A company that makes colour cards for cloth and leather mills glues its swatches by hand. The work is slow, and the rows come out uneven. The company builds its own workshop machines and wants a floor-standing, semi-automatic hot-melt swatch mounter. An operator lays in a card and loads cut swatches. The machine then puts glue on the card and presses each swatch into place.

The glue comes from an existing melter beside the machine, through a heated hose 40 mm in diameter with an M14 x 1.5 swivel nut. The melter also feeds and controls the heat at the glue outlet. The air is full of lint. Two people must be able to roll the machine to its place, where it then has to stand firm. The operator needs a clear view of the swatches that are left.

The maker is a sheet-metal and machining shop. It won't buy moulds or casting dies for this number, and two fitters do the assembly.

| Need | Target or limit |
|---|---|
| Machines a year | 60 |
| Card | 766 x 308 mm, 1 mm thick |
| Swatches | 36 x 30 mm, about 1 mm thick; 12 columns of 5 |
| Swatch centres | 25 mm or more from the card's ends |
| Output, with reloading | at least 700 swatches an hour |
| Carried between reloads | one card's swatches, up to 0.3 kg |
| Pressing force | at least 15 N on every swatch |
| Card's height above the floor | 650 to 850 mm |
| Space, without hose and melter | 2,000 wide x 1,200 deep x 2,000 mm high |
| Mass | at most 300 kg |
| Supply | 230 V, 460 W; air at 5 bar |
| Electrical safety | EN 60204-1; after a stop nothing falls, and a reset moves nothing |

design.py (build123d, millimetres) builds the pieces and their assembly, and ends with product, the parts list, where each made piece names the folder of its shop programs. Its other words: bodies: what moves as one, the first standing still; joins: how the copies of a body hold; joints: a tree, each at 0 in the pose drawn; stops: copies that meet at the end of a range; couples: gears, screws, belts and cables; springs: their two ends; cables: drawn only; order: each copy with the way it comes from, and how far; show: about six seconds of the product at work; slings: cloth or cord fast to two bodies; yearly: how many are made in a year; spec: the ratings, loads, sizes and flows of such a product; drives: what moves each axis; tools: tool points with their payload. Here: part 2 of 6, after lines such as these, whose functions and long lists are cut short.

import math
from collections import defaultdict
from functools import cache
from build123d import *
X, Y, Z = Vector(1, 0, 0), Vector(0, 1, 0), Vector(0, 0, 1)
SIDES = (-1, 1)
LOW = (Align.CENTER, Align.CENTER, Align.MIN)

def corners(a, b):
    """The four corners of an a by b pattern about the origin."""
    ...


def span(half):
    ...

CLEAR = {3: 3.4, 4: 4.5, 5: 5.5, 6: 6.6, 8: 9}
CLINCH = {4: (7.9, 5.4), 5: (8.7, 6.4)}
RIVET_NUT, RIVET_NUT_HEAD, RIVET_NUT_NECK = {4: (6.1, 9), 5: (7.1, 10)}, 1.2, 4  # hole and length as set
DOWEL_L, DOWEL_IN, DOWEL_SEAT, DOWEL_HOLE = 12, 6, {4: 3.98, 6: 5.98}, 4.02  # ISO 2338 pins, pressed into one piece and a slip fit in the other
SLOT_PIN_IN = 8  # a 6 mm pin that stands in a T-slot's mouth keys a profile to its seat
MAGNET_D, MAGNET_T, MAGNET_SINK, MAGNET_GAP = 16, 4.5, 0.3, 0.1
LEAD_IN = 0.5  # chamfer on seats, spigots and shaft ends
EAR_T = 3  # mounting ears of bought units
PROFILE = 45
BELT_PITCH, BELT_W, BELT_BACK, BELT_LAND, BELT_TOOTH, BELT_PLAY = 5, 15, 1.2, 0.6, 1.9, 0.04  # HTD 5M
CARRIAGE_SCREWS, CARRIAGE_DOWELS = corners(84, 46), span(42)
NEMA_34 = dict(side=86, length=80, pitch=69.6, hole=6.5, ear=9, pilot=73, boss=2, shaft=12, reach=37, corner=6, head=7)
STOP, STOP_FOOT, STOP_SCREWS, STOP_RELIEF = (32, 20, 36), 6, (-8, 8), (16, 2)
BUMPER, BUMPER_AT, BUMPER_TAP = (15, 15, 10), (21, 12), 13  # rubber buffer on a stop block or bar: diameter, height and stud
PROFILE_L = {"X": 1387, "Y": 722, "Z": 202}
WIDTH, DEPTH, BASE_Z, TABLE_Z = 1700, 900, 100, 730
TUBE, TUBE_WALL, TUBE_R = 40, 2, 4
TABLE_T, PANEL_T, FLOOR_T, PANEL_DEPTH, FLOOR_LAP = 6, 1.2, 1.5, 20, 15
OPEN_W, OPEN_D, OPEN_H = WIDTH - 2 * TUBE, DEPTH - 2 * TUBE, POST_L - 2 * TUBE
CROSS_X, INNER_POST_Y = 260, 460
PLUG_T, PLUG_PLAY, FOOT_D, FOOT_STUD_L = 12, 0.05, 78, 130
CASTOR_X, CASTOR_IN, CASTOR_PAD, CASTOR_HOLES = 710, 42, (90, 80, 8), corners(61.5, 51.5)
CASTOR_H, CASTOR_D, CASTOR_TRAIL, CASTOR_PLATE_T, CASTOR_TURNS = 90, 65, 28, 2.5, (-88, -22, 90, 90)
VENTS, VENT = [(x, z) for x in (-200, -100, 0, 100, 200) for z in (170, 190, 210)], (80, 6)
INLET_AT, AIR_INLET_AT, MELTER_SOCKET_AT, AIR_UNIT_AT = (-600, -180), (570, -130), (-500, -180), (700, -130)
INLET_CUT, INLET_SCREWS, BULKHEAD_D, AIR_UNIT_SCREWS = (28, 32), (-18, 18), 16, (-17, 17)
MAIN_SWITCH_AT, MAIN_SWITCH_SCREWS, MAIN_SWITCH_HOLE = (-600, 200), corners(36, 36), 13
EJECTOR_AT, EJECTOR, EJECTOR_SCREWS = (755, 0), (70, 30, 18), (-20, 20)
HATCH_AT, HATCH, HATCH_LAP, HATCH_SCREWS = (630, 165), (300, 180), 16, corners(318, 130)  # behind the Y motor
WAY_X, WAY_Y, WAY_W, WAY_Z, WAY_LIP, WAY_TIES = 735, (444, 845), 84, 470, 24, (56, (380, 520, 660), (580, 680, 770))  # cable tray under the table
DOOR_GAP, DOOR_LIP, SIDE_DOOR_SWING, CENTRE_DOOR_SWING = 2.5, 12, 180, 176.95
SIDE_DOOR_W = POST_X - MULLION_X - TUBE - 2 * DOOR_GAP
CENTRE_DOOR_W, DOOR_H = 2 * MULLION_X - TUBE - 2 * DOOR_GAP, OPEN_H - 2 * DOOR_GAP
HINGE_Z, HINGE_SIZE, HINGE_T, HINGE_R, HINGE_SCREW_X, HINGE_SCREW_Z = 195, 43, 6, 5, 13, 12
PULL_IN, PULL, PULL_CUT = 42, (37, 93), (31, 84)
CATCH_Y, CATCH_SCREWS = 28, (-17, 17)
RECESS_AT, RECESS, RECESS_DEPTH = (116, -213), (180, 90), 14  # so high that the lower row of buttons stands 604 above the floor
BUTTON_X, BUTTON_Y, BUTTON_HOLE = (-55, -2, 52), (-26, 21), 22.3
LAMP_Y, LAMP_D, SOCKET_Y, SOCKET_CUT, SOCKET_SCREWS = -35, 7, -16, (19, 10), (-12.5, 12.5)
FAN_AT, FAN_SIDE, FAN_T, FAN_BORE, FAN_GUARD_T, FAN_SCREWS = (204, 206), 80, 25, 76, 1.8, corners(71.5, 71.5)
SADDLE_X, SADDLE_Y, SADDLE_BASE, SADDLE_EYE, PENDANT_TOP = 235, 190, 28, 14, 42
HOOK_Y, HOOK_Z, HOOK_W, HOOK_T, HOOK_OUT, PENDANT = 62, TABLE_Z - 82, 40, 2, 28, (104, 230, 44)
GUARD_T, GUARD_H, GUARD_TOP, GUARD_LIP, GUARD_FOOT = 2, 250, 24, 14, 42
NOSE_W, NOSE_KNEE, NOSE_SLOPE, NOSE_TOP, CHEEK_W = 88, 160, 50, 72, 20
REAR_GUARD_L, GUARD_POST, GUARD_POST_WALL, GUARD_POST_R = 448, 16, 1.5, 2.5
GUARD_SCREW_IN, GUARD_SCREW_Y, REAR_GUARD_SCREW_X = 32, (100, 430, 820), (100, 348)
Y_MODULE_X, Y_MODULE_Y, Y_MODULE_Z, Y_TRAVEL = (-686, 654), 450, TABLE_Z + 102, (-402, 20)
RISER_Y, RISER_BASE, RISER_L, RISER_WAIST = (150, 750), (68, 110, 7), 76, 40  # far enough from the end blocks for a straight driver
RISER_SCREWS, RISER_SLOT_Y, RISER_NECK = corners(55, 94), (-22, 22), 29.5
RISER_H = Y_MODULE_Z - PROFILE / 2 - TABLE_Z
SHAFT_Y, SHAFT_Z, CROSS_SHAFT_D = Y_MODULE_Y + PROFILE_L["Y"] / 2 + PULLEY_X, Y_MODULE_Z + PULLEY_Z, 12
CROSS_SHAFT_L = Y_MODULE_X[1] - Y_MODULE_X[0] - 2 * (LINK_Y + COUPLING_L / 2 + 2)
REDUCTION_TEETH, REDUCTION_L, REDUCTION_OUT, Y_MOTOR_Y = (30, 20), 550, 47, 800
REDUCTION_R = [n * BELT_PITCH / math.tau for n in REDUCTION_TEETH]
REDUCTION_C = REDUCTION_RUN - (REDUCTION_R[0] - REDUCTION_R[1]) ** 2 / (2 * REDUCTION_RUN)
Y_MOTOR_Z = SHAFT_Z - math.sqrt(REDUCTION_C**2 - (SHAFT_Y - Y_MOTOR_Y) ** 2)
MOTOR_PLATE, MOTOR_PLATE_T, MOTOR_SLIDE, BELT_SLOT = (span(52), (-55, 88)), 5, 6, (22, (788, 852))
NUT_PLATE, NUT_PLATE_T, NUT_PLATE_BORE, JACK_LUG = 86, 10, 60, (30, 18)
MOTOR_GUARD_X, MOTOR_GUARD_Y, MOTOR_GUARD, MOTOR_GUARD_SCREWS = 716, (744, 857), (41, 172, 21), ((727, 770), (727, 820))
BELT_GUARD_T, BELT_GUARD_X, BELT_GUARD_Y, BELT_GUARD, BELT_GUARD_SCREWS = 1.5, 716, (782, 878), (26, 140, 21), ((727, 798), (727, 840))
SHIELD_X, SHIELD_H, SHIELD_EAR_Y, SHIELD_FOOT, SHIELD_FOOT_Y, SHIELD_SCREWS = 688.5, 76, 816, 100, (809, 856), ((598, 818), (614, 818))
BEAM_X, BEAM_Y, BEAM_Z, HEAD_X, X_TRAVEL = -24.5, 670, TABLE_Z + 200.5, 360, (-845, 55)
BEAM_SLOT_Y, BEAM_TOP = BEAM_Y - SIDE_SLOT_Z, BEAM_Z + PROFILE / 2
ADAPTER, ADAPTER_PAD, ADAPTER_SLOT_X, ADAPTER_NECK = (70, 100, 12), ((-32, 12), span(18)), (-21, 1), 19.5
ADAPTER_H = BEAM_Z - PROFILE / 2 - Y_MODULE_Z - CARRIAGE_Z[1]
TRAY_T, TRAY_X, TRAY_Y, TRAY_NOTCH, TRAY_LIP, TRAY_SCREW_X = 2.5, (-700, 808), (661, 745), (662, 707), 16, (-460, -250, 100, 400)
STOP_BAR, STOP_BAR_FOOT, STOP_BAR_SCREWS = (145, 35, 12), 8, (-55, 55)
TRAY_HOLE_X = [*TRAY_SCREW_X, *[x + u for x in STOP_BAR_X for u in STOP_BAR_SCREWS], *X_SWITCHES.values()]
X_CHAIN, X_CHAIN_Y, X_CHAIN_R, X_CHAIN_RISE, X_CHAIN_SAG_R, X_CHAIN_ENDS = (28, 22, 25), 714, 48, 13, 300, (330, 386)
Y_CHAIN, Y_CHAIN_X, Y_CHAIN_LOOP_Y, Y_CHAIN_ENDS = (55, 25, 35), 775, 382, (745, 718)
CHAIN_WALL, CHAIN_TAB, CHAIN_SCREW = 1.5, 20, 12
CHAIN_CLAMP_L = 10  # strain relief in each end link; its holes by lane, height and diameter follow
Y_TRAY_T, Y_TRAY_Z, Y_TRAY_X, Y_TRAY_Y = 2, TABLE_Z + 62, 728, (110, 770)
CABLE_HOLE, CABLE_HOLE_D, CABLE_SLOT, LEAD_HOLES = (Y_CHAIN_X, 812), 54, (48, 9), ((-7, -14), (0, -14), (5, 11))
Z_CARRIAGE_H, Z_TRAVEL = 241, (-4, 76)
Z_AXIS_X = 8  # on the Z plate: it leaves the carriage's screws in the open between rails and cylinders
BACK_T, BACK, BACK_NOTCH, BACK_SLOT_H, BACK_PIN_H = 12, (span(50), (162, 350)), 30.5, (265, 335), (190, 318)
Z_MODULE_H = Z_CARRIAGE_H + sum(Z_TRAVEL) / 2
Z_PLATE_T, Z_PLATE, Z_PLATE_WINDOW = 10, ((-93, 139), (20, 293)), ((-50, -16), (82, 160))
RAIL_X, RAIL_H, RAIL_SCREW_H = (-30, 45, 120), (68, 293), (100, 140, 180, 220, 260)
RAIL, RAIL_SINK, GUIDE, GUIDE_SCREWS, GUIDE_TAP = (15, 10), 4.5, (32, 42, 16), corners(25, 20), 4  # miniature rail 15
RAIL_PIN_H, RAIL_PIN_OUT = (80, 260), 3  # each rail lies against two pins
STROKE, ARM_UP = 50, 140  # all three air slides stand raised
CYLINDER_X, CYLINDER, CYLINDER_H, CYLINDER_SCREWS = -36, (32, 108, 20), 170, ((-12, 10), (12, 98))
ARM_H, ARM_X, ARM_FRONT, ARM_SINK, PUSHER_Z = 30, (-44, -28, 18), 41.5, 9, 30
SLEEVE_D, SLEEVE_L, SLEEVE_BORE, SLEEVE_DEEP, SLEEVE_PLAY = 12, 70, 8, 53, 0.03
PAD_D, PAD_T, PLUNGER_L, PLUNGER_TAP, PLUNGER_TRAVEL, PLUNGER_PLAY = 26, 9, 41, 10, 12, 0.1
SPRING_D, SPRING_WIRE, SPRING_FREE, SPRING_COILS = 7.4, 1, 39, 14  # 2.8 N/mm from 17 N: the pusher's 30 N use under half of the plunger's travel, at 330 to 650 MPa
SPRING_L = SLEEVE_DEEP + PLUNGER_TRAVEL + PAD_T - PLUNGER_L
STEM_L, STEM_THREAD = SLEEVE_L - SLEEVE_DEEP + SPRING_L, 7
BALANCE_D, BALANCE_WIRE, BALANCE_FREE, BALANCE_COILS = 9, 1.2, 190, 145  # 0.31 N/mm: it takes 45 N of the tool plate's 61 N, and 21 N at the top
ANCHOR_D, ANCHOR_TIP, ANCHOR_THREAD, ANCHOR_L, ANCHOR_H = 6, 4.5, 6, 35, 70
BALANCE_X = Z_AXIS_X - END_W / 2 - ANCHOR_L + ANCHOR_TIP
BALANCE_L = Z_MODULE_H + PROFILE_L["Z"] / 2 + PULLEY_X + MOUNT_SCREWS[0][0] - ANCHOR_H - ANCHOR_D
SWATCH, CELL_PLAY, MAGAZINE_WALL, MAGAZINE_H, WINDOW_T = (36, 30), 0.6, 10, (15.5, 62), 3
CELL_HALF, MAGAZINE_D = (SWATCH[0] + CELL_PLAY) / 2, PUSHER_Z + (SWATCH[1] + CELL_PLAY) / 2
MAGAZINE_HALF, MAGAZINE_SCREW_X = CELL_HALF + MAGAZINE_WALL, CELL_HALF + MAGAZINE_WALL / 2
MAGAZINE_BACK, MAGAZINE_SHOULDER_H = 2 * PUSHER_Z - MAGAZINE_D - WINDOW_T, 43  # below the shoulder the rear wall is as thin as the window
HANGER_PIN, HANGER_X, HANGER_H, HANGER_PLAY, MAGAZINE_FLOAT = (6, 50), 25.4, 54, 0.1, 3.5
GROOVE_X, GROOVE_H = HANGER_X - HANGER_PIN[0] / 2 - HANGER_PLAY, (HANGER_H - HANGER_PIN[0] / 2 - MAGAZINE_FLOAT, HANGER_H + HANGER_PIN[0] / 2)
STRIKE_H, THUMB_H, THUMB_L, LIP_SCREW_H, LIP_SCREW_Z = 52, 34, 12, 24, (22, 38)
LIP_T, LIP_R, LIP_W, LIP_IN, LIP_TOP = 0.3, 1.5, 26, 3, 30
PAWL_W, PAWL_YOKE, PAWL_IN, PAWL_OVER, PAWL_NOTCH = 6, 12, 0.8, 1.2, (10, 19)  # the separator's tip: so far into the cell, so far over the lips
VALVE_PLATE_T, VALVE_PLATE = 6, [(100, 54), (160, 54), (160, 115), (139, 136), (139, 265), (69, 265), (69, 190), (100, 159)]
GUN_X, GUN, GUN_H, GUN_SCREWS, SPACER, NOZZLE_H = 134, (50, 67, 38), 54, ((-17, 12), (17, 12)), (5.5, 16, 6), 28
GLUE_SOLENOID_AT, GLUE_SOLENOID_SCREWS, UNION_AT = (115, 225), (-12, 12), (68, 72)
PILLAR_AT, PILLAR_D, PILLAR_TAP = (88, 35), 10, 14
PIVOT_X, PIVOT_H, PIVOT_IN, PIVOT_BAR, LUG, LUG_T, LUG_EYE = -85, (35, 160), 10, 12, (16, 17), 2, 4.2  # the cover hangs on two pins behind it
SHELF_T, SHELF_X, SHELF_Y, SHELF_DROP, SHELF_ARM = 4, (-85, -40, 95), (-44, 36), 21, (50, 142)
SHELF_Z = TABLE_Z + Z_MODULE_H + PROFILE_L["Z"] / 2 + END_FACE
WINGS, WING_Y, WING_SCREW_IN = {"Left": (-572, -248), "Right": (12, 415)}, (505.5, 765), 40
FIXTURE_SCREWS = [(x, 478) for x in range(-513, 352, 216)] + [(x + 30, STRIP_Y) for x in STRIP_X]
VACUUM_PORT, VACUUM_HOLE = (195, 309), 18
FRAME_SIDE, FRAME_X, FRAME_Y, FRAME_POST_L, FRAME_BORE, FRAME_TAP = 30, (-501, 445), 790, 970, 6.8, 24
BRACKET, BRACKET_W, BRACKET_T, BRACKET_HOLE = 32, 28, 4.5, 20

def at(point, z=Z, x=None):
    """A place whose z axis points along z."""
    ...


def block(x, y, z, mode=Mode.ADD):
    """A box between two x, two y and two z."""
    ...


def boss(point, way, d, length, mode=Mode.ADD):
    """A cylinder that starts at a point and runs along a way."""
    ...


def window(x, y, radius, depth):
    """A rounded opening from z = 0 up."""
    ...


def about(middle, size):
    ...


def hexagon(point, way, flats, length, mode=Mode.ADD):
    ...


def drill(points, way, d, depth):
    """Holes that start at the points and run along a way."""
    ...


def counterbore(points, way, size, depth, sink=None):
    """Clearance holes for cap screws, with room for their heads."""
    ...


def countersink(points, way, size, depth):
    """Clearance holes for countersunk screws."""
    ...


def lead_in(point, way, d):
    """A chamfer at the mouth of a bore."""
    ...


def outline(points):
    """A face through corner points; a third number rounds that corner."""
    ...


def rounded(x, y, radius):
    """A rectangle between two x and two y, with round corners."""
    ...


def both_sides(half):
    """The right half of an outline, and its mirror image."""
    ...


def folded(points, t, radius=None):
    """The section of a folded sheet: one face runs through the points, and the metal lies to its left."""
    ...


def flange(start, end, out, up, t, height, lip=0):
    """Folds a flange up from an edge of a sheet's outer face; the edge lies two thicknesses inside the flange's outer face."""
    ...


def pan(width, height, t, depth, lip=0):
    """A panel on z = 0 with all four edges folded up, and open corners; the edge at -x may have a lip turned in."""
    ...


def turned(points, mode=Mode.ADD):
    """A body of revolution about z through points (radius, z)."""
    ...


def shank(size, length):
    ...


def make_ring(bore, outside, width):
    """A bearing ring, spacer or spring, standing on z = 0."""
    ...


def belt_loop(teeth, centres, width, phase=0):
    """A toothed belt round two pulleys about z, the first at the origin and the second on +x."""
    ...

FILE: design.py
def make_stop_block():
    """Lies on the profile's side at z = 0 and reaches up, along +y and clear of the rod, into the carriage's way. Either end takes the buffer."""
    long, high, wide = STOP
    with BuildPart() as stop:
        block(span(long / 2), (-STOP_FOOT, wide - STOP_FOOT), (0, high))
        block(span(long / 2), (STOP_RELIEF[0], wide), (0, STOP_RELIEF[1]), Mode.SUBTRACT)
        drill([(x, 0, 0) for x in STOP_SCREWS], Z, CLEAR[5], high)
        for s in SIDES:
            drill([(s * long / 2, *BUMPER_AT)], -s * X, 4, BUMPER_TAP)
    return stop.part


def make_bumper():
    d, high, stud = BUMPER
    with BuildPart() as bumper:
        turned([(0, high), (d / 2, high, 2), (d / 2, 0), (2, 0), *shank(4, stud)])
    return bumper.part


# ======================================================================================================================
# Cabinet
# ======================================================================================================================
def square_tube(length, side=TUBE, wall=TUBE_WALL, radius=TUBE_R):
    """A tube along z, centred on the origin."""
    extrude(rounded(span(side / 2), span(side / 2), radius), length / 2, both=True)
    extrude(rounded(span(side / 2 - wall), span(side / 2 - wall), radius - wall), length / 2, both=True, mode=Mode.SUBTRACT)


def hinge_heights():
    return [s * HINGE_Z + k * HINGE_SCREW_Z for s in SIDES for k in SIDES]


def rivet_nut_holes(points, way, size):
    d = RIVET_NUT[size][0]
    drill(points, way, d, TUBE_WALL)
    with Locations(*[at(p, way) for p in points]):
        Cone(d / 2 + RIVET_NUT_HEAD, d / 2, RIVET_NUT_HEAD, align=LOW, mode=Mode.SUBTRACT)


@cache
def make_tube(length, hinges=False, catches=()):
    """Its front is -y; a door that it carries hangs on its -x side, and it has catches on the sides named."""
    with BuildPart() as tube:
        square_tube(length)
        if hinges:
            rivet_nut_holes([(HINGE_SCREW_X - DOOR_GAP / 2 - TUBE / 2, -TUBE / 2, z) for z in hinge_heights()], Y, 5)
        for s in catches:
            rivet_nut_holes([(s * TUBE / 2, CATCH_Y - TUBE / 2, z) for z in CATCH_SCREWS], -s * X, 4)
    return tube.part


def guard_screws():
    return [(s * (WIDTH / 2 - GUARD_SCREW_IN), y) for s in SIDES for y in GUARD_SCREW_Y] + [(s * (WIDTH / 2 - GUARD_T - x), DEPTH - GUARD_SCREW_IN) for s in SIDES for x in REAR_GUARD_SCREW_X]


def wing_screws(side):
    return [(x, WING_Y[1] - WING_SCREW_IN) for x in (WINGS[side][0] + WING_SCREW_IN, WINGS[side][1] - WING_SCREW_IN)] + [(sum(WINGS[side]) / 2, WING_Y[0] + WING_SCREW_IN)]


def bracket_screws():
    return [(x + s * (FRAME_SIDE / 2 + BRACKET_HOLE), FRAME_Y) for x in FRAME_X for s in SIDES]


def make_table():
    risers = [(x + u, y + v) for x in Y_MODULE_X for y in RISER_Y for u, v in RISER_SCREWS]
    with BuildPart() as table:
        extrude(rounded(span(WIDTH / 2), (0, DEPTH), TUBE_R), TABLE_T)
        drill([(*p, 0) for p in FIXTURE_SCREWS + wing_screws("Left") + wing_screws("Right")], Z, 6, TABLE_T)
        drill([(*p, 0) for p in [*risers, *guard_screws(), *bracket_screws(), *BELT_GUARD_SCREWS, *MOTOR_GUARD_SCREWS, *SHIELD_SCREWS]], Z, 5, TABLE_T)
        drill([(x, FRAME_Y, 0) for x in FRAME_X], Z, CLEAR[8], TABLE_T)
        drill([(*CABLE_HOLE, 0)], Z, CABLE_HOLE_D, TABLE_T)
        drill([(*VACUUM_PORT, 0)], Z, VACUUM_HOLE, TABLE_T)
        window(about(Y_MODULE_X[1] + REDUCTION_OUT, BELT_SLOT[0]), BELT_SLOT[1], 5, TABLE_T)
    return table.part


def make_floor():
    with BuildPart() as floor:
        block(span(OPEN_W / 2 + FLOOR_LAP), span(OPEN_D / 2), (0, FLOOR_T))
        for s in SIDES:
            window(about(s * CROSS_X, TUBE + 1), about(INNER_POST_Y - DEPTH / 2, TUBE + 1), TUBE_R, FLOOR_T)
    return floor.part


def make_side_panel():
    with BuildPart() as panel:
        pan(OPEN_D, OPEN_H, PANEL_T, PANEL_DEPTH)
    return panel.part


def make_rear_panel():
    with BuildPart() as panel:
        pan(OPEN_W, OPEN_H, PANEL_T, PANEL_DEPTH)
        with BuildSketch():
            with Locations(*VENTS):
                SlotOverall(*VENT)
            with Locations(INLET_AT):
                RectangleRounded(*INLET_CUT, 2)
            with Locations(HATCH_AT):
                RectangleRounded(*HATCH, 10)
        extrude(amount=PANEL_T, mode=Mode.SUBTRACT)
        drill([(INLET_AT[0] + x, INLET_AT[1], 0) for x in INLET_SCREWS], Z, CLEAR[3], PANEL_T)
        drill([(AIR_UNIT_AT[0] + x, AIR_UNIT_AT[1], 0) for x in AIR_UNIT_SCREWS], Z, CLEAR[4], PANEL_T)
        drill([(EJECTOR_AT[0] + x, EJECTOR_AT[1], 0) for x in EJECTOR_SCREWS] + shifted(MAIN_SWITCH_AT, MAIN_SWITCH_SCREWS), Z, CLEAR[4], PANEL_T)
        drill([(*MAIN_SWITCH_AT, 0)], Z, MAIN_SWITCH_HOLE, PANEL_T)
        drill(shifted(HATCH_AT, HATCH_SCREWS), Z, CLINCH[4][1], PANEL_T)
        drill([(*AIR_INLET_AT, 0), (*MELTER_SOCKET_AT, 0)], Z, BULKHEAD_D + 0.3, PANEL_T)
    return panel.part


def make_hatch():
    with BuildPart() as hatch:
        extrude(rounded(span(HATCH[0] / 2 + HATCH_LAP), span(HATCH[1] / 2 + HATCH_LAP), 6), PANEL_T)
        drill([(*p, 0) for p in HATCH_SCREWS], Z, CLEAR[5], PANEL_T)
    return hatch.part


def make_cable_tray():
    """From the backplate's post to the side panel, and back to below the grommet; drawn at its own x and y, with slots for cable ties."""
    t, left, right, (front, rear), (apart, xs, ys) = FLOOR_T, CROSS_X + TUBE / 2, WIDTH / 2 - PANEL_T, WAY_Y, WAY_TIES
    a, b, c, d = front + 2 * t, front + WAY_W - 2 * t, WAY_X + 2 * t, right - 2 * t
    with BuildPart() as tray:
        extrude(outline([(left, a), (d, a), (d, rear), (c, rear), (c, b), (left, b)]), t)
        flange((left + 2 * TUBE, a, 0), (d - t, a, 0), -Y, Z, t, WAY_LIP)
        flange((d, a + t, 0), (d, rear, 0), X, Z, t, WAY_LIP)
        flange((left, b, 0), (c - TUBE, b, 0), Y, Z, t, WAY_LIP)
        for s in SIDES:
            for x in xs:
                window(about(x, 8), about((a + b + s * apart) / 2, 3), 1, t)
            for y in ys:
                window(about(Y_CHAIN_X + s * apart / 2, 3), about(y, 8), 1, t)
    return tray.part


def make_motor_plate():
    """The Y motor's axis is z; its slots let the motor slide down to tension the belt."""
    with BuildPart() as plate:
        with BuildSketch():
            add(rounded(*MOTOR_PLATE, 5))
            SlotOverall(NEMA_34["pilot"] + 0.4 + MOTOR_SLIDE, NEMA_34["pilot"] + 0.4, rotation=90, mode=Mode.SUBTRACT)
            with Locations(*corners(NEMA_34["pitch"], NEMA_34["pitch"])):
                SlotOverall(CLEAR[6] + MOTOR_SLIDE, CLEAR[6], rotation=90, mode=Mode.SUBTRACT)
        extrude(amount=MOTOR_PLATE_T)
    return plate.part


def make_nut_plate():
    """Takes the Y motor's four screws behind the motor plate. A jack screw in its lower edge draws it down."""
    with BuildPart() as plate:
        extrude(rounded(span(NUT_PLATE / 2), span(NUT_PLATE / 2), 5), NUT_PLATE_T)
        Hole(NUT_PLATE_BORE / 2)
        drill([(*p, 0) for p in corners(NEMA_34["pitch"], NEMA_34["pitch"])], Z, 6, NUT_PLATE_T)
        drill([(0, -NUT_PLATE / 2, NUT_PLATE_T / 2)], Y, 5, NUT_PLATE / 2)
    return plate.part


def make_jack_lug():
    """Welded under the motor plate's lower edge, which lies along y = 0."""
    with BuildPart() as lug:
        extrude(rounded(span(JACK_LUG[0] / 2), (0, JACK_LUG[1]), 1), MOTOR_PLATE_T)
        drill([(0, MOTOR_PLATE_T + NUT_PLATE_T / 2, 0)], Z, CLEAR[5], MOTOR_PLATE_T)
    return lug.part


def make_foot_plug():
    half = TUBE / 2 - TUBE_WALL - PLUG_PLAY
    with BuildPart() as plug:
        extrude(rounded(span(half), span(half), 3), PLUG_T)
        Hole(12 / 2)
    return plug.part


def make_castor_pad():
    with BuildPart() as pad:
        extrude(rounded(span(CASTOR_PAD[0] / 2), span(CASTOR_PAD[1] / 2), 5), CASTOR_PAD[2])
        drill([(*p, 0) for p in CASTOR_HOLES], Z, 8, CASTOR_PAD[2])
    return pad.part


def make_foot():
    with BuildPart() as foot:
        turned([(0, 10), (FOOT_D / 2, 10), (FOOT_D / 2, 19, 4), (13, 36, 6), (6, 38), (6, FOOT_STUD_L), (0, FOOT_STUD_L)])
        hexagon((0, 0, 62), Z, 18, 11)
    return foot.part


def make_foot_pad():
    with BuildPart() as pad:
        turned([(0, 0), (FOOT_D / 2 - 2, 0, 2), (FOOT_D / 2 - 1, 10), (0, 10)])
    return pad.part


def make_castor_plate():
    with BuildPart() as plate:
        extrude(rounded(span(38.5), span(33.5), 6), CASTOR_PLATE_T, dir=-Z)
        boss((0, 0, -CASTOR_PLATE_T), -Z, 50, 5)
        drill([(*p, 0) for p in CASTOR_HOLES], -Z, 8.2, CASTOR_PLATE_T)
    return plate.part


def make_castor_fork():
    axle = CASTOR_D / 2 - CASTOR_H
    cheek = outline([(-24, -11), (24, -11), (CASTOR_TRAIL + 14, axle - 10, 10), (CASTOR_TRAIL - 8, axle - 10, 8)])
    with BuildPart() as fork:
        boss((0, 0, -7.5), -Z, 50, 6)
        for s in SIDES:
            extrude(Plane.XZ.offset(s * 16) * cheek, 2.5, dir=-s * Y)
            hexagon((CASTOR_TRAIL, s * 18.5, axle), s * Y, 13, 5)
        boss((CASTOR_TRAIL, -16, axle), Y, 8, 32)
    return fork.part


def make_castor_wheel():
    with BuildPart() as wheel:
        turned([(4.05, -15.8), (10, -15.8), (10, -8), (22, -8), (23, -12.5), (CASTOR_D / 2, -12.5, 7), (CASTOR_D / 2, 12.5, 7), (23, 12.5), (22, 8), (10, 8), (10, 15.8), (4.05, 15.8)])
    return wheel.part


# ---- Doors -----------------------------------------------------------------------------------------------------------
def door(width):
    pan(width, DOOR_H, PANEL_T, PANEL_DEPTH, DOOR_LIP)
    drill([(width / 2 + DOOR_GAP / 2 - HINGE_SCREW_X, y, 0) for y in hinge_heights()], Z, CLINCH[5][1], PANEL_T)
    window(about(PULL_IN - width / 2, PULL_CUT[0]), span(PULL_CUT[1] / 2), 1, PANEL_T)


def make_side_door():
    with BuildPart() as leaf:
        door(SIDE_DOOR_W)
    return leaf.part


def make_centre_door():
    with BuildPart() as leaf:
        door(CENTRE_DOOR_W)
        window(about(RECESS_AT[0], RECESS[0]), about(RECESS_AT[1], RECESS[1]), 1, PANEL_T)
        drill([(*FAN_AT, 0)], Z, FAN_BORE, PANEL_T)
        drill([(FAN_AT[0] + x, FAN_AT[1] + y, 0) for x, y in FAN_SCREWS], Z, CLEAR[4], PANEL_T)
    return leaf.part


def make_button_panel():
    """A shallow pan behind the centre door's opening; z and y point out of the door and up."""
    x = BUTTON_X[0]
    with BuildPart() as panel:
        pan(RECESS[0] + 2 * PANEL_T, RECESS[1] + 2 * PANEL_T, PANEL_T, RECESS_DEPTH)
        drill([(u, -v, 0) for u in BUTTON_X for v in BUTTON_Y if (u, v) != (x, BUTTON_Y[0])], Z, BUTTON_HOLE, PANEL_T)
        drill([(x, -LAMP_Y, 0)], Z, LAMP_D + 0.2, PANEL_T)
        drill([(x + u, -SOCKET_Y, 0) for u in SOCKET_SCREWS], Z, CLEAR[3], PANEL_T)
        window(about(x, SOCKET_CUT[0]), about(-SOCKET_Y, SOCKET_CUT[1]), 2, PANEL_T)
    return panel.part


def hinge_leaf(side):
    """The pin's axis is z; the leaf lies on y = -HINGE_T, on one side of it."""
    extrude(Plane.XZ * rounded(sorted((side * 0.3, side * HINGE_SIZE / 2)), span(HINGE_SIZE / 2), 1.5), HINGE_T, dir=-Y)
    countersink([(side * HINGE_SCREW_X, 0, s * HINGE_SCREW_Z) for s in SIDES], -Y, 5, HINGE_T)


def make_frame_leaf():
    with BuildPart() as leaf:
        hinge_leaf(1)
        boss((0, 0, -HINGE_SIZE / 2), Z, 2 * HINGE_R, HINGE_SIZE)
        drill([(0, 0, -7.1)], Z, 2 * HINGE_R + 0.4, 14.2)
        boss((0, 0, -7.1), Z, 4, 14.2)
    return leaf.part


def make_door_leaf():
    with BuildPart() as leaf:
        hinge_leaf(-1)
        for s in SIDES:
            drill([(0, 0, s * 7)], s * Z, 2 * HINGE_R + 0.4, HINGE_SIZE)
        boss((0, 0, -7), Z, 2 * HINGE_R, 14)
        drill([(0, 0, -7)], Z, 4.1, 14)
    return leaf.part


def make_door_pull():
    """Flush pull; its rim lies on the door at z = 0 and two barbs catch behind the sheet."""
    a, b = PULL_CUT[0] / 2 - 0.2, PULL_CUT[1] / 2 - 0.2
    with BuildPart() as pull:
        extrude(rounded(span(PULL[0] / 2), span(PULL[1] / 2), 1.5), 2)
        extrude(rounded(span(a), span(b), 1), 15, dir=-Z)
        for s in SIDES:
            extrude(Plane.XZ * outline([(s * a, -PANEL_T), (s * (a + 0.7), -PANEL_T), (s * a, -6)]), 15, both=True)
        block(span(a - 1.2), span(b - 2), (-13.8, 2), Mode.SUBTRACT)
        block((a - 10, a), span(b - 2), (0, 2))
        for s in SIDES:  # a raised bar at each end, with two pin heads
            extrude(rounded(span(PULL[0] / 2), sorted((s * (b - 2), s * PULL[1] / 2)), 1.5), 3)
            drill([(x, s * (PULL[1] / 2 - 3.5), 3) for x in span(a - 1)], -Z, 3.5, 1)
    return pull.part


def make_catch():
    with BuildPart() as catch:
        half = CATCH_Y - PANEL_DEPTH
        block(span(23), span(half - 1), (0, EAR_T))
        block(span(12), span(half), (0, 14))
        drill([(x, 0, 0) for x in CATCH_SCREWS], Z, CLEAR[4], EAR_T)
    return catch.part


def make_button_barrel():
    """22 mm operator; its bezel lies on the panel at z = 0."""
    with BuildPart() as barrel:
        turned([(0, 4), (11.5, 4), (11.5, 10), (13.5, 10), (14.5, 8), (14.5, 0), (11, 0), (11, -14), (0, -14)])
    return barrel.part


def make_contact_block():
    with BuildPart() as contacts:
        boss((0, 0, -PANEL_T), -Z, 29, 8)
        block(span(15), span(19), (-PANEL_T - 8, -50))
        drill([(0, 0, 0)], -Z, 22, 16)
        for s in SIDES:
            block(span(12), (s * 9, s * 19), (-42, -50), Mode.SUBTRACT)
    return contacts.part


def make_button_cap():
    with BuildPart() as cap:
        turned([(0, 4), (11.4, 4), (11.4, 12, 1.5), (0, 12)])
    return cap.part


def make_mushroom():
    with BuildPart() as head:
        turned([(0, 4), (11.4, 4), (11.4, 16), (19, 17), (19, 25, 4), (8, 28), (0, 28)])
    return head.part


def make_selector_knob():
    with BuildPart() as knob:
        turned([(0, 4), (11.4, 4), (11.4, 13, 1), (0, 13)])
        extrude(Pos(0, 0, 13) * Rot(0, 0, 40) * rounded(span(3), span(11), 2), 11)
    return knob.part


def make_lamp():
    with BuildPart() as lamp:
        turned([(0, 5), (6, 5, 2), (6, 0), (LAMP_D / 2, 0), (LAMP_D / 2, -16), (0, -16)])
    return lamp.part


@cache
def make_panel_nut(bore):
    with BuildPart() as nut:
        hexagon((0, 0, -PANEL_T), -Z, bore + 3, 3)
        Hole(bore / 2)
    return nut.part


def make_pendant_socket():
    with BuildPart() as socket:
        block(span(15.5), span(6.3), (-PANEL_T - 3, -PANEL_T))
        extrude(Pos(0, 0, -12) * rounded(span(SOCKET_CUT[0] / 2 - 0.8), span(SOCKET_CUT[1] / 2 - 0.6), 2), 18)
        drill([(x, 0, 0) for x in SOCKET_SCREWS], -Z, 3, 12)
    return socket.part


def make_pendant_plug():
    with BuildPart() as plug:
        extrude(Plane.XZ * outline(both_sides([(16.5, 2), (16.5, 20, 3), (6, 38)])), 7.5, both=True)
        extrude(rounded(span(SOCKET_CUT[0] / 2 - 0.8), span(SOCKET_CUT[1] / 2 - 0.6), 2), 6, mode=Mode.SUBTRACT)
    return plug.part


def make_fan_frame():
    with BuildPart() as frame:
        extrude(rounded(span(FAN_SIDE / 2), span(FAN_SIDE / 2), 4), FAN_T)
        Hole(FAN_BORE / 2)
        drill([(*p, 0) for p in FAN_SCREWS], Z, 4.3, FAN_T)
        block(span(FAN_SIDE / 2 - 1), span(2), (FAN_T - 3, FAN_T))
        block(span(2), span(FAN_SIDE / 2 - 1), (FAN_T - 3, FAN_T))
        boss((0, 0, FAN_T), -Z, 34, 3)
        boss((0, 0, FAN_T), -Z, 8, 19)
    return frame.part


def make_fan_rotor():
    with BuildPart() as rotor:
        boss((0, 0, 2), Z, 34, FAN_T - 5.2)
        with PolarLocations(26, 7), Locations(Location((0, 0, 11), (40, 0, 0))):
            Box(20, 20, 1.2)
        drill([(0, 0, 5.8)], Z, 8.1, FAN_T)
    return rotor.part


def make_fan_guard():
    with BuildPart() as guard:
        with Locations((0, 0, 2.2)):
            for radius in range(12, 39, 6):
                Torus(radius, 0.8)
        for turn in (45, 135):
            with Locations(Rot(0, 0, turn)):
                Box(2 * math.hypot(*FAN_SCREWS[0]), FAN_GUARD_T, FAN_GUARD_T, align=LOW)
        for p in FAN_SCREWS:
            boss((*p, 0), Z, 8, FAN_GUARD_T)
        drill([(*p, 0) for p in FAN_SCREWS], Z, CLEAR[4], 2)
    return guard.part


def make_cable_saddle():
    """Its eye is open along y."""
    with BuildPart() as saddle:
        extrude(rounded(span(SADDLE_BASE / 2), span(SADDLE_BASE / 2), 3), EAR_T)
        extrude(Plane.XZ * rounded(span(SADDLE_EYE / 2 + 1.5), (0, EAR_T + SADDLE_EYE + 1.5), 2), 5, both=True)
        block(span(SADDLE_EYE / 2), span(5), (EAR_T, EAR_T + SADDLE_EYE), Mode.SUBTRACT)
    return saddle.part


def make_pendant_hook():
    """x points out from the side panel; the pendant rests on the ledge at z = 0."""
    with BuildPart() as hook:
        extrude(Plane.XZ * folded([(HOOK_T, -24), (HOOK_T, -HOOK_T), (HOOK_OUT, -HOOK_T), (HOOK_OUT, 12)], HOOK_T), HOOK_W / 2, both=True)
    return hook.part


def make_pendant():
    """Its back lies on z = 0, with a pocket for the hook's tongue; y = 0 is the edge that rests on the hook."""
    (wide, high, thick), top = PENDANT, PENDANT_TOP
    with BuildPart() as pendant:
        side = outline([(top, 0), (top, 14, 4), (top - 24, 18), (top - 28, thick, 6), (top - 106, thick, 6), (top - 112, thick - 6), (top - high, thick - 6, 8), (top - high, 0, 4)])
        extrude(Plane.YZ * side, wide / 2, both=True)
        block(span(HOOK_W / 2 + 1), (-40, 0), (0, HOOK_OUT + 0.2), Mode.SUBTRACT)
        block(span(HOOK_W / 2 + 1), (0, 14), (HOOK_OUT - 2 * HOOK_T, HOOK_OUT + 0.2), Mode.SUBTRACT)
        block(span(38), (top - 96, top - 38), (thick - 1, thick), Mode.SUBTRACT)
        with Locations((0, top - 168, thick - 6)), GridLocations(18, 16, 5, 6):
            Box(13, 11, 1.5, align=LOW)
        boss((0, top - high, thick / 2), -Y, 16, 28)
    return pendant.part


# ---- Guards ----------------------------------------------------------------------------------------------------------
def nose_line(inset):
    """The nose's three faces, in y and z, so far inside its outer face."""
    lean = math.atan2(NOSE_SLOPE, GUARD_H - NOSE_KNEE)
    knee, shoulder = inset * math.tan(lean / 2), inset * math.tan(math.pi / 4 - lean / 2)
    return [(inset, 0), (inset, NOSE_KNEE - knee), (NOSE_SLOPE + shoulder, GUARD_H - inset), (NOSE_TOP, GUARD_H - inset)]

def make_left_guard():
    t = GUARD_T
    foot, knee, shoulder, top = nose_line(t)
    with BuildPart() as wall:
        extrude(Plane.YZ * outline([(t, 2 * t), (DEPTH - t, 2 * t), (DEPTH - t, GUARD_H - 2 * t), (shoulder[0] - t * NOSE_SLOPE / (GUARD_H - NOSE_KNEE), GUARD_H - 2 * t), (*knee, 2 * t)]), t, dir=X)
        flange((0, t, 2 * t), (0, DEPTH - GUARD_FOOT, 2 * t), -Z, X, t, GUARD_FOOT)
        flange((0, NOSE_TOP, GUARD_H - 2 * t), (0, DEPTH - GUARD_TOP, GUARD_H - 2 * t), Z, X, t, GUARD_TOP, GUARD_LIP)
        drill([(GUARD_SCREW_IN, y, 0) for y in GUARD_SCREW_Y], Z, CLEAR[6], t)
    return wall.part


def make_right_guard():
    with BuildPart() as wall:
        mirror(make_left_guard(), Plane.YZ)
    return wall.part


def make_guard_nose():
    with BuildPart() as nose:
        extrude(Plane.YZ * folded(nose_line(0)[::-1], GUARD_T), NOSE_W / 2, both=True)
    return nose.part


def make_guard_cheek():
    foot, knee, shoulder, top = nose_line(GUARD_T)
    inner = nose_line(CHEEK_W)
    with BuildPart() as cheek:
        extrude(outline([foot, (*knee, 2 * GUARD_T), (*shoulder, 2 * GUARD_T), top, *inner[::-1]]), GUARD_T / 2, both=True)
    return cheek.part


def make_rear_guard():
    """It runs along x; its outer face is y = 0."""
    t, half = GUARD_T, REAR_GUARD_L / 2
    with BuildPart() as wall:
        extrude(Plane.YZ * folded([(-GUARD_FOOT, 0), (0, 0), (0, GUARD_H), (-GUARD_TOP, GUARD_H), (-GUARD_TOP, GUARD_H - GUARD_LIP)], t), half, both=True)
        drill([(x - half, -GUARD_SCREW_IN, 0) for x in REAR_GUARD_SCREW_X], Z, CLEAR[6], t)
    return wall.part


def make_guard_post():
    with BuildPart() as post:
        square_tube(GUARD_H - 2 * GUARD_T, GUARD_POST, GUARD_POST_WALL, GUARD_POST_R)
    return post.part


def chain_screws(width):
    return span(width / 4)


def make_y_tray():
    """Drawn at its own x and y; its shelf's top is z = 0."""
    wall = WIDTH / 2 - GUARD_T
    with BuildPart() as tray:
        section = folded([(Y_TRAY_X, 14), (Y_TRAY_X, -Y_TRAY_T), (wall - Y_TRAY_T, -Y_TRAY_T), (wall - Y_TRAY_T, -24)], Y_TRAY_T)
        extrude(Plane.XZ.offset(-Y_TRAY_Y[0]) * section, Y_TRAY_Y[1] - Y_TRAY_Y[0], dir=Y)
        drill([(Y_CHAIN_X + x, Y_CHAIN_ENDS[0] + CHAIN_SCREW, 0) for x in chain_screws(Y_CHAIN[0])], -Z, CLINCH[4][1], Y_TRAY_T)
        drill([(WIDTH / 2 - GUARD_SCREW_IN, GUARD_SCREW_Y[1], 0)], -Z, 14, Y_TRAY_T)
    return tray.part


# ======================================================================================================================
# Gantry
# ======================================================================================================================
def riser_section():
    wide, _, t = RISER_BASE
    return outline(both_sides([(wide / 2, 0), (wide / 2, t), (wide / 2 - 4, t), (wide / 2 - 4, 24, 40), (RISER_WAIST / 2, 48, 30), (RISER_WAIST / 2, RISER_H)]))


def make_riser():
    wide, long, t = RISER_BASE
    with BuildPart() as riser:
        extrude(Plane.XZ * riser_section(), RISER_L / 2, both=True)
        block(span(wide / 2), span(long / 2), (0, t))
        drill([(*p, 0) for p in RISER_SCREWS], Z, CLEAR[5], t)
        counterbore([(0, y, 0) for y in RISER_SLOT_Y], Z, 5, RISER_H, RISER_H - RISER_NECK)
        drill([(0, 0, RISER_H)], -Z, DOWEL_SEAT[6], SLOT_PIN_IN + 2)
    return riser.part


def make_cross_shaft():
    with BuildPart() as shaft:
        Cylinder(CROSS_SHAFT_D / 2, CROSS_SHAFT_L)
    return shaft.part


def reduction_angles():
    """Where the reduction belt leaves its large pulley, from the line of centres, and how far its teeth are shifted there."""
    leave = math.pi / 2 - math.asin((REDUCTION_R[0] - REDUCTION_R[1]) / REDUCTION_C)
    line = math.atan2(Y_MOTOR_Z - SHAFT_Z, Y_MOTOR_Y - SHAFT_Y)
    return leave, line, (leave + line) * REDUCTION_R[0] % BELT_PITCH


def make_reduction_belt():
    with BuildPart() as belt:
        extrude(belt_loop(REDUCTION_TEETH, REDUCTION_C, BELT_W, reduction_angles()[2]), BELT_W, dir=Z)
    return belt.part


def hood(x, ys, size, foot_end, screws):
    """A hood that is open towards -x, drawn at its own x and y; its foot lies on z = 0."""
    t, (deep, high, foot) = BELT_GUARD_T, size
    front, rear, low, top = ys[0] + 2 * t, ys[1] - 2 * t, 2 * t, high - 2 * t
    block((x - t, x), (front, rear), (low, top))
    for y, out in ((front, -Y), (rear, Y)):
        flange((x, y, low + 2 * t), (x, y, top), out, -X, t, deep)
    flange((x, front, top), (x, rear, top), Z, -X, t, deep)
    flange((x - t, front + t, low), (x - t, foot_end, low), -Z, X, t, foot)
    drill([(*p, 0) for p in screws], Z, CLEAR[5], t)


def make_belt_guard():
    """Over the reduction pulley."""
    with BuildPart() as guard:
        hood(BELT_GUARD_X, BELT_GUARD_Y, BELT_GUARD, BELT_SLOT[1][1], BELT_GUARD_SCREWS)
    return guard.part


def make_motor_guard():
    """Hangs under the table round the motor's pulley and belt; the motor plate closes its open side."""
    with BuildPart() as guard:
        hood(MOTOR_GUARD_X, MOTOR_GUARD_Y, MOTOR_GUARD, BELT_SLOT[1][1], MOTOR_GUARD_SCREWS)
        mirror(about=Plane.XY, mode=Mode.REPLACE)
    return guard.part


def make_belt_shield():
    """Closes the hood's inner side, below the module's end and in front of it; drawn like the hood."""
    t, (front, rear), top = BELT_GUARD_T, BELT_GUARD_Y, BELT_GUARD[1]
    with BuildPart() as shield:
        wall = outline([(front, 2 * t), (rear, 2 * t), (rear, SHIELD_H, 3), (SHIELD_EAR_Y, SHIELD_H, 3), (SHIELD_EAR_Y, top, 3), (front, top, 3)])
        extrude(Plane.YZ.offset(SHIELD_X) * wall, t, dir=X)
        flange((SHIELD_X + t, SHIELD_FOOT_Y[0], 2 * t), (SHIELD_X + t, SHIELD_FOOT_Y[1], 2 * t), -Z, -X, t, SHIELD_FOOT)
        drill([(*p, 0) for p in SHIELD_SCREWS], Z, CLEAR[5], t)
    return shield.part


def make_adapter():
    wide, long, t = ADAPTER
    with BuildPart() as adapter:
        extrude(rounded(span(wide / 2), span(long / 2), 4), t)
        extrude(rounded(*ADAPTER_PAD, 4), ADAPTER_H)
        counterbore([(v, u, t) for u, v in CARRIAGE_SCREWS], -Z, 5, t)
        counterbore([(x, 0, 0) for x in ADAPTER_SLOT_X], Z, 5, ADAPTER_H, ADAPTER_H - ADAPTER_NECK)
        drill([(0, y, 0) for y in CARRIAGE_DOWELS], Z, DOWEL_HOLE, t)
        drill([(sum(ADAPTER_SLOT_X) / 2, 0, ADAPTER_H)], -Z, DOWEL_SEAT[6], SLOT_PIN_IN + 2)
    return adapter.part


def make_x_tray():
    """Drawn at its own x and y; z = 0 lies on the beam."""
    (left, right), (front, rear), t = TRAY_X, TRAY_Y, TRAY_T
    with BuildPart() as tray:
        extrude(outline([(left, front, 3), (TRAY_NOTCH[0], front, 3), (*TRAY_NOTCH, 3), (right, TRAY_NOTCH[1], 3), (right, rear - 2 * t), (left, rear - 2 * t)]), t)
        flange((left, rear - 2 * t, 0), (TRAY_NOTCH[0], rear - 2 * t, 0), Y, Z, t, TRAY_LIP)
        drill([(x, BEAM_SLOT_Y, 0) for x in TRAY_HOLE_X], Z, CLEAR[5], t)
        drill([(X_CHAIN_ENDS[0] + CHAIN_SCREW, X_CHAIN_Y + y, 0) for y in chain_screws(X_CHAIN[0])], Z, CLINCH[4][1], t)
        drill([(Y_CHAIN_X + x, Y_CHAIN_ENDS[1] + CHAIN_SCREW, 0) for x in chain_screws(Y_CHAIN[0])], Z, CLINCH[4][1], t)
    return tray.part


def make_stop_bar():
    """Lies on the tray at z = 0 and reaches forward, along +y, into the carriage's way. Either end takes the buffer."""
    long, wide, t = STOP_BAR
    with BuildPart() as bar:
        block(span(long / 2), (-STOP_BAR_FOOT, wide - STOP_BAR_FOOT), (0, t))
        counterbore([(x, 0, t) for x in STOP_BAR_SCREWS], -Z, 5, t)
        for s in SIDES:
            drill([(s * long / 2, BUMPER_AT[0], t / 2)], -s * X, 4, BUMPER_TAP)
    return bar.part


def chain_point(legs, run, out=0):
    """The point so far along a drag chain, and so far outside its middle line. It starts along -x and turns clockwise; legs are (length, radius)."""
    point, heading = Vector(0, 0), Vector(-1, 0)
    for k, (length, radius) in enumerate(legs):
        part = run if k == len(legs) - 1 else min(run, length)
        if radius:
            centre, turn = point - Z.cross(heading) * radius, -math.degrees(part / radius)
            point, heading = centre + (point - centre).rotate(Axis.Z, turn), heading.rotate(Axis.Z, turn)
        else:
            point += heading * part
        run -= part
    point += Z.cross(heading) * out
    return point.X, point.Y


def x_chain_legs():
    rise, sin, cos = math.radians(X_CHAIN_RISE), math.sin(math.radians(X_CHAIN_RISE)), math.cos(math.radians(X_CHAIN_RISE))
    height = SHELF_Z + SHELF_T + CHAIN_WALL - BEAM_TOP - TRAY_T - X_CHAIN[1]
    slope = (height - X_CHAIN_R * (1 + cos) - X_CHAIN_SAG_R * (1 - cos)) / sin
    lower = X_CHAIN_ENDS[0] - X_CHAIN_ENDS[1] + slope * cos + (X_CHAIN_SAG_R - X_CHAIN_R) * sin
    return [(lower, 0), (X_CHAIN_R * (math.pi - rise), X_CHAIN_R), (slope, 0), (X_CHAIN_SAG_R * rise, X_CHAIN_SAG_R)]


def y_chain_legs():
    radius = (BEAM_TOP - Y_TRAY_Z - Y_CHAIN[1]) / 2
    return [(Y_CHAIN_ENDS[0] - Y_CHAIN_LOOP_Y, 0), (math.pi * radius, radius), (Y_CHAIN_ENDS[1] - Y_CHAIN_LOOP_Y, 0)]


def make_drag_chain(size, legs, lanes):
    """Two cheeks joined by a pair of bars at every link. Each end has a screw tab, and a split clamp that grips every cable."""
    (wide, high, pitch), total = size, sum(length for length, _ in legs)
    links = round(total / pitch)
    runs = [total * k / links for k in range(links + 1)]
    outer, inner = [[chain_point(legs, run, s * high / 2) for run in runs] for s in (1, -1)]
    with BuildPart() as chain:
        for s in SIDES:
            extrude(Pos(0, 0, s * wide / 2) * outline(outer + inner[::-1]), CHAIN_WALL, dir=-s * Z)
        bars = []
        for edge, s, gap in ((outer, -1, 1.2), (inner, 1, pitch / 4)):
            for a, b in zip(edge, edge[1:]):
                way = (Vector(b) - Vector(a)).normalized()
                a, b, wall = Vector(a) + way * gap, Vector(b) - way * gap, Z.cross(way) * (s * CHAIN_WALL)
                bars.append(outline([(p.X, p.Y) for p in (a, b, b + wall, a + wall)]))
        extrude(bars, wide / 2, both=True)
        for (x, y), s in ((outer[0], 1), (outer[-1], -1)):
            block((x - 2, x + CHAIN_TAB), (y, y + s * CHAIN_WALL), span(wide / 2))
            drill([(x + CHAIN_SCREW, y, z) for z in chain_screws(wide)], s * Y, CLEAR[4], CHAIN_WALL)
            block((x - CHAIN_CLAMP_L, x), (y, y + s * high), span(wide / 2))
            for lane, out, d in lanes:
                drill([(x, y + s * (high / 2 - out), lane)], -X, d, CHAIN_CLAMP_L)
    return chain.part


def make_table_grommet():
    """Its membrane is cut to the cables, and keeps fingers from the belt under the table."""
    r = CABLE_HOLE_D / 2
    with BuildPart() as grommet:
        turned([(0, 2.5), (r + 4, 2.5, 1), (r + 4, 0), (r, 0), (r, -TABLE_T), (r + 1, -TABLE_T), (r - 0.5, -TABLE_T - 4), (r - 2, -TABLE_T - 4), (r - 2, 0), (0, 0)])
        window(span(CABLE_SLOT[0] / 2), span(CABLE_SLOT[1] / 2), 4, 2.5)
        drill([(*p, 0) for p in LEAD_HOLES], Z, 4.2, 2.5)
    return grommet.part


# ======================================================================================================================
# Head
# ======================================================================================================================
def make_head_plate():
    (left, right), (low, high) = BACK
    notch = Z_MODULE_H - PROFILE_L["Z"] / 2 + 3
    with BuildPart() as plate:
        extrude(outline(both_sides([(BACK_NOTCH, notch, 0), (BACK_NOTCH, low, 2), (right, low, 4), (right, high - 90, 20), (PROFILE / 2, high, 6)])), BACK_T)
        drill([(s * (BACK_NOTCH - 2), notch - 2, 0) for s in SIDES], Z, 8, BACK_T)
        counterbore([(x, BEAM_Z - TABLE_Z + y, BACK_T) for x, y in CARRIAGE_SCREWS], -Z, 5, BACK_T)
        counterbore([(0, h, 0) for h in BACK_SLOT_H], Z, 5, BACK_T)
        drill([(x, BEAM_Z - TABLE_Z, 0) for x in CARRIAGE_DOWELS], Z, DOWEL_HOLE, BACK_T)
        drill([(0, h, 0) for h in BACK_PIN_H], Z, DOWEL_SEAT[6], BACK_T)
    return plate.part


def rail_pins():
    return [(x + RAIL[0] / 2 + 2, h) for x in RAIL_X for h in RAIL_PIN_H]


def make_z_plate():
    """Its front face is z = 0."""
    t = Z_PLATE_T
    with BuildPart() as plate:
        extrude(rounded(*Z_PLATE, 6), t, dir=-Z)
        for x in RAIL_X:
            extrude(Pos(x, 0) * rounded(*Z_PLATE_WINDOW, 6), t, dir=-Z, mode=Mode.SUBTRACT)
            drill([(x, h, 0) for h in RAIL_SCREW_H], -Z, 3, t)
            drill([(x + CYLINDER_X + u, CYLINDER_H + v, 0) for u, v in CYLINDER_SCREWS], -Z, 4, t)
        drill([(*p, 0) for p in rail_pins()], -Z, DOWEL_SEAT[4], t)
        drill([(Z_AXIS_X, Z_CARRIAGE_H + u, 0) for u in CARRIAGE_DOWELS], -Z, DOWEL_HOLE, t)
        drill([(x + s * HANGER_X, HANGER_H, 0) for x in RAIL_X[:2] for s in SIDES], -Z, DOWEL_SEAT[6], t)
        drill([(x, STRIKE_H, 0) for x in RAIL_X[:2]], -Z, MAGNET_D + 0.5, MAGNET_T + MAGNET_GAP)
        drill([(x, STRIKE_H, 0) for x in RAIL_X[:2]], -Z, 4, t)
        drill([(BALANCE_X, ANCHOR_H, 0)], -Z, 4, t)
        drill([(*PILLAR_AT, 0), *[(PIVOT_X, h, 0) for h in PIVOT_H]], -Z, CLEAR[4], t)
        counterbore([(Z_AXIS_X + v, Z_CARRIAGE_H + u, 0) for u, v in CARRIAGE_SCREWS], -Z, 5, t)
    return plate.part


def make_spring_anchor():
    """A post with a groove for a spring's hook; its shoulder lies on z = 0."""
    r, groove = ANCHOR_D / 2, about(ANCHOR_L - ANCHOR_TIP, 2)
    with BuildPart() as anchor:
        turned([(0, ANCHOR_L), (r, ANCHOR_L), (r, groove[1]), (r - 1, groove[1]), (r - 1, groove[0]), (r, groove[0]), (r, 0), (2, 0), *shank(4, ANCHOR_THREAD)])
        hexagon((0, 0, 0), Z, 8, 6)
    return anchor.part


def make_balance_spring():
    # Its two hooks, which lie in the anchors' grooves, are not drawn
    return make_ring(BALANCE_D - 2 * BALANCE_WIRE, BALANCE_D, BALANCE_L)


def make_rail():
    wide, high = RAIL
    with BuildPart() as rail:
        block(span(wide / 2), RAIL_H, (0, high))
        for s in SIDES:
            block((s * (wide / 2 - 1.2), s * wide), RAIL_H, (5.5, 8), Mode.SUBTRACT)
        drill([(0, h, high) for h in RAIL_SCREW_H], -Z, 3.5, high)
        drill([(0, h, high) for h in RAIL_SCREW_H], -Z, 6, RAIL_SINK)
    return rail.part


def make_guide_block():
    wide, long, high = GUIDE
    with BuildPart() as guide:
        block(span(wide / 2), span(long / 2), (4, high))
        block(span(RAIL[0] / 2 + 0.02), span(long / 2), (0, RAIL[1] + 0.3), Mode.SUBTRACT)
        for s in SIDES:
            block((s * (RAIL[0] / 2 - 1), s * (RAIL[0] / 2 + 1)), span(long / 2), (5.52, 7.98))
        drill([(*p, high) for p in GUIDE_SCREWS], -Z, 3, GUIDE_TAP)
    return guide.part


def cylinder_ports():
    """Where the tubes leave the two flow restrictors, along +y."""
    return [(x, y + 4, CYLINDER[2] + 8) for x, y in ((6, 22), (-6, CYLINDER[1] - 22))]


def make_cylinder():
    """Flat air cylinder; its rod leaves the end at y = 0, and two flow restrictors stand on its face. The lower has a pilot check valve: a vented slide stays up, and lifts by hand."""
    wide, long, high = CYLINDER
    with BuildPart() as body:
        extrude(Plane.XZ * rounded(span(wide / 2), (0, high), 1.5), long, dir=Y)
        drill([(0, 0, high / 2)], Y, 6.05, 24)
        drill([(0, 24, high / 2)], Y, 16, STROKE + 10)
        drill([(*p, high) for p in CYLINDER_SCREWS], -Z, CLEAR[4], high)
        for x, y, z in cylinder_ports():
            hexagon((x, y - 4, high), Z, 8, 4)
            boss((x, y - 4, high), Z, 8, 12)
    return body.part


def make_piston_rod():
    """The shoulder that meets the arm lies at z = 0."""
    neck = CYLINDER_H - ARM_UP - ARM_H / 2 + 24 + STROKE
    with BuildPart() as rod:
        turned([(0, -10), (2.5, -10), (2.5, 0), (3, 0), (3, neck), (7.97, neck), (7.97, neck + 10), (0, neck + 10)])
        hexagon((0, 0, 0), Z, 8, 4)
    return rod.part


def make_arm():
    """Joins a guide block, at x = 0, to its cylinder's rod."""
    left, lug, right = ARM_X
    with BuildPart() as arm:
        plan = outline([(left, 3, 2), (lug, 3, 2), (lug, GUIDE[2], 5.5), (right, GUIDE[2], 1), (right, ARM_FRONT, 1), (-right, ARM_FRONT, 2), (left, 20, 4)])
        extrude(Plane.XZ * plan, ARM_H / 2, both=True)
        drill([(0, -ARM_H / 2, PUSHER_Z)], Y, SLEEVE_D, ARM_H)
        lead_in((0, -ARM_H / 2, PUSHER_Z), Y, SLEEVE_D)
        drill([(CYLINDER_X, ARM_H / 2, CYLINDER[2] / 2)], -Y, 5, 16)
        drill([(right, 0, PUSHER_Z)], -X, 4, right)
        counterbore([(*p, ARM_FRONT) for p in GUIDE_SCREWS], -Z, 3, ARM_FRONT - GUIDE[2], ARM_SINK)
    return arm.part


def make_pusher_sleeve():
    r = (SLEEVE_D - SLEEVE_PLAY) / 2
    with BuildPart() as sleeve:
        turned([(SLEEVE_BORE / 2, 0), (r - LEAD_IN, 0), (r, LEAD_IN), (r, SLEEVE_L - LEAD_IN), (r - LEAD_IN, SLEEVE_L), (CLEAR[4] / 2, SLEEVE_L), (CLEAR[4] / 2, SLEEVE_DEEP), (SLEEVE_BORE / 2, SLEEVE_DEEP)])
    return sleeve.part


def make_plunger():
    r = (SLEEVE_BORE - PLUNGER_PLAY) / 2
    with BuildPart() as plunger:
        turned([(0, 0), (PAD_D / 2, 0), (PAD_D / 2, PAD_T), (r, PAD_T), (r, PLUNGER_L - LEAD_IN), (r - LEAD_IN, PLUNGER_L), (0, PLUNGER_L)])
        drill([(0, 0, PLUNGER_L)], -Z, 3, PLUNGER_TAP)
    return plunger.part


def make_shoulder_screw():
    """Its shoulder seats on the plunger at z = 0, and its head keeps the plunger in the sleeve."""
    with BuildPart() as stem:
        turned([(0, STEM_L + 3), (3.5, STEM_L + 3), (3.5, STEM_L), (2, STEM_L), (2, 0), (1.5, 0), *shank(3, STEM_THREAD)])
        hexagon((0, 0, STEM_L + 3), -Z, 2, 1.5, Mode.SUBTRACT)
    return stem.part


def make_plunger_spring():
    return make_ring(SPRING_D - 2 * SPRING_WIRE, SPRING_D, SPRING_L)


def pawl_notch():
    """The way for a separator's tongue, at the foot of the rear wall and of the window."""
    wide, centre = PAWL_NOTCH
    with BuildSketch(mode=Mode.PRIVATE) as notch:
        with Locations((0, centre - wide / 2)):
            SlotOverall(2 * wide, wide, rotation=90)
    return notch.sketch


def magazine_outline():
    return outline(both_sides([(MAGAZINE_HALF, MAGAZINE_H[0], LIP_R), (MAGAZINE_HALF, MAGAZINE_H[1])]))


def make_magazine():
    """A cassette for one stack of swatches, walled down to the lips. It slides onto two pins by its side grooves, which let it ride up when the lips land on the card."""
    cell = 2 * PUSHER_Z - MAGAZINE_D
    with BuildPart() as magazine:
        extrude(magazine_outline(), MAGAZINE_D)
        block(span(CELL_HALF), MAGAZINE_H, (cell, MAGAZINE_D), Mode.SUBTRACT)
        block(span(MAGAZINE_HALF), (MAGAZINE_H[0], MAGAZINE_SHOULDER_H), (0, MAGAZINE_BACK), Mode.SUBTRACT)
        extrude(pawl_notch(), cell, mode=Mode.SUBTRACT)
        drill([(0, STRIKE_H, 0)], Z, 6, cell)
        countersink([(0, STRIKE_H, 0)], Z, 6, 3.4)
        for s in SIDES:
            block((s * GROOVE_X, s * MAGAZINE_HALF), GROOVE_H, (0, MAGAZINE_D), Mode.SUBTRACT)
            drill([(s * MAGAZINE_SCREW_X, THUMB_H, MAGAZINE_D)], -Z, 4, 12)
            drill([(s * MAGAZINE_SCREW_X, THUMB_H, MAGAZINE_BACK)], Z, 4, 12)
            drill([(s * MAGAZINE_HALF, LIP_SCREW_H, z) for z in LIP_SCREW_Z], -s * X, 3, MAGAZINE_WALL)
    return magazine.part


def make_magazine_window():
    with BuildPart() as pane:
        extrude(rounded(span(MAGAZINE_HALF), MAGAZINE_H, 2), WINDOW_T)
        extrude(pawl_notch(), WINDOW_T, mode=Mode.SUBTRACT)
        drill([(s * MAGAZINE_SCREW_X, THUMB_H, 0) for s in SIDES], Z, CLEAR[4], WINDOW_T)
    return pane.part


def make_lip():
    """Lies on the magazine's right side and close under its wall, and reaches under the stack's edge."""
    low = MAGAZINE_H[0] - LIP_T
    with BuildPart() as lip:
        extrude(folded([(CELL_HALF - LIP_IN, low), (MAGAZINE_HALF + LIP_T, low), (MAGAZINE_HALF + LIP_T, LIP_TOP)], LIP_T, LIP_R), LIP_W / 2, both=True)
        drill([(MAGAZINE_HALF, LIP_SCREW_H, z - PUSHER_Z) for z in LIP_SCREW_Z], X, CLEAR[3], LIP_T)
    return lip.part


def make_separator():
    """A spring pawl on the window or the rear wall, at z = 0. Its sloping tip stands under the edge of the second swatch, and holds that and the stack when the lowest is drawn off.
    The two pawls give way at about 4 N, so the next stroke of the pusher brings the stack down by the one swatch that has gone."""
    tip, reach = MAGAZINE_H[0] + PAWL_OVER + LIP_T, WINDOW_T + PAWL_IN
    with BuildPart() as pawl:
        extrude(Plane.YZ * folded([(tip, -reach), (tip + reach, 0), (THUMB_H, 0)], LIP_T, LIP_R), PAWL_W / 2, both=True)
        extrude(rounded(span(MAGAZINE_HALF), about(THUMB_H, PAWL_YOKE), 2), LIP_T)
        drill([(s * MAGAZINE_SCREW_X, THUMB_H, 0) for s in SIDES], Z, CLEAR[4], LIP_T)
    return pawl.part


def make_thumb_screw():
    """Two hold the window, and are the knobs by which the cassette is pulled; they stay tight for a refill."""
    with BuildPart() as screw:
        turned([(0, 9.5), (8, 9.5, 0.5), (8, 6), (4, 6), (4, 0), (2, 0), *shank(4, THUMB_L)])
    return screw.part


def make_valve_plate():
    with BuildPart() as plate:
        extrude(outline([(*p, 4) for p in VALVE_PLATE]), VALVE_PLATE_T)
        drill([(RAIL_X[2] + x, ARM_UP + y, 0) for x, y in GUIDE_SCREWS], Z, CLEAR[3], VALVE_PLATE_T)
        drill([(GUN_X + x, GUN_H + y, 0) for x, y in GUN_SCREWS], Z, 5, VALVE_PLATE_T)
        drill([(GLUE_SOLENOID_AT[0] + x, GLUE_SOLENOID_AT[1], 0) for x in GLUE_SOLENOID_SCREWS], Z, 3, VALVE_PLATE_T)
    return plate.part


def gun_ports():
    return [(x, GUN[1] + 28, GUN[2] / 2) for x in (-17, -4)]
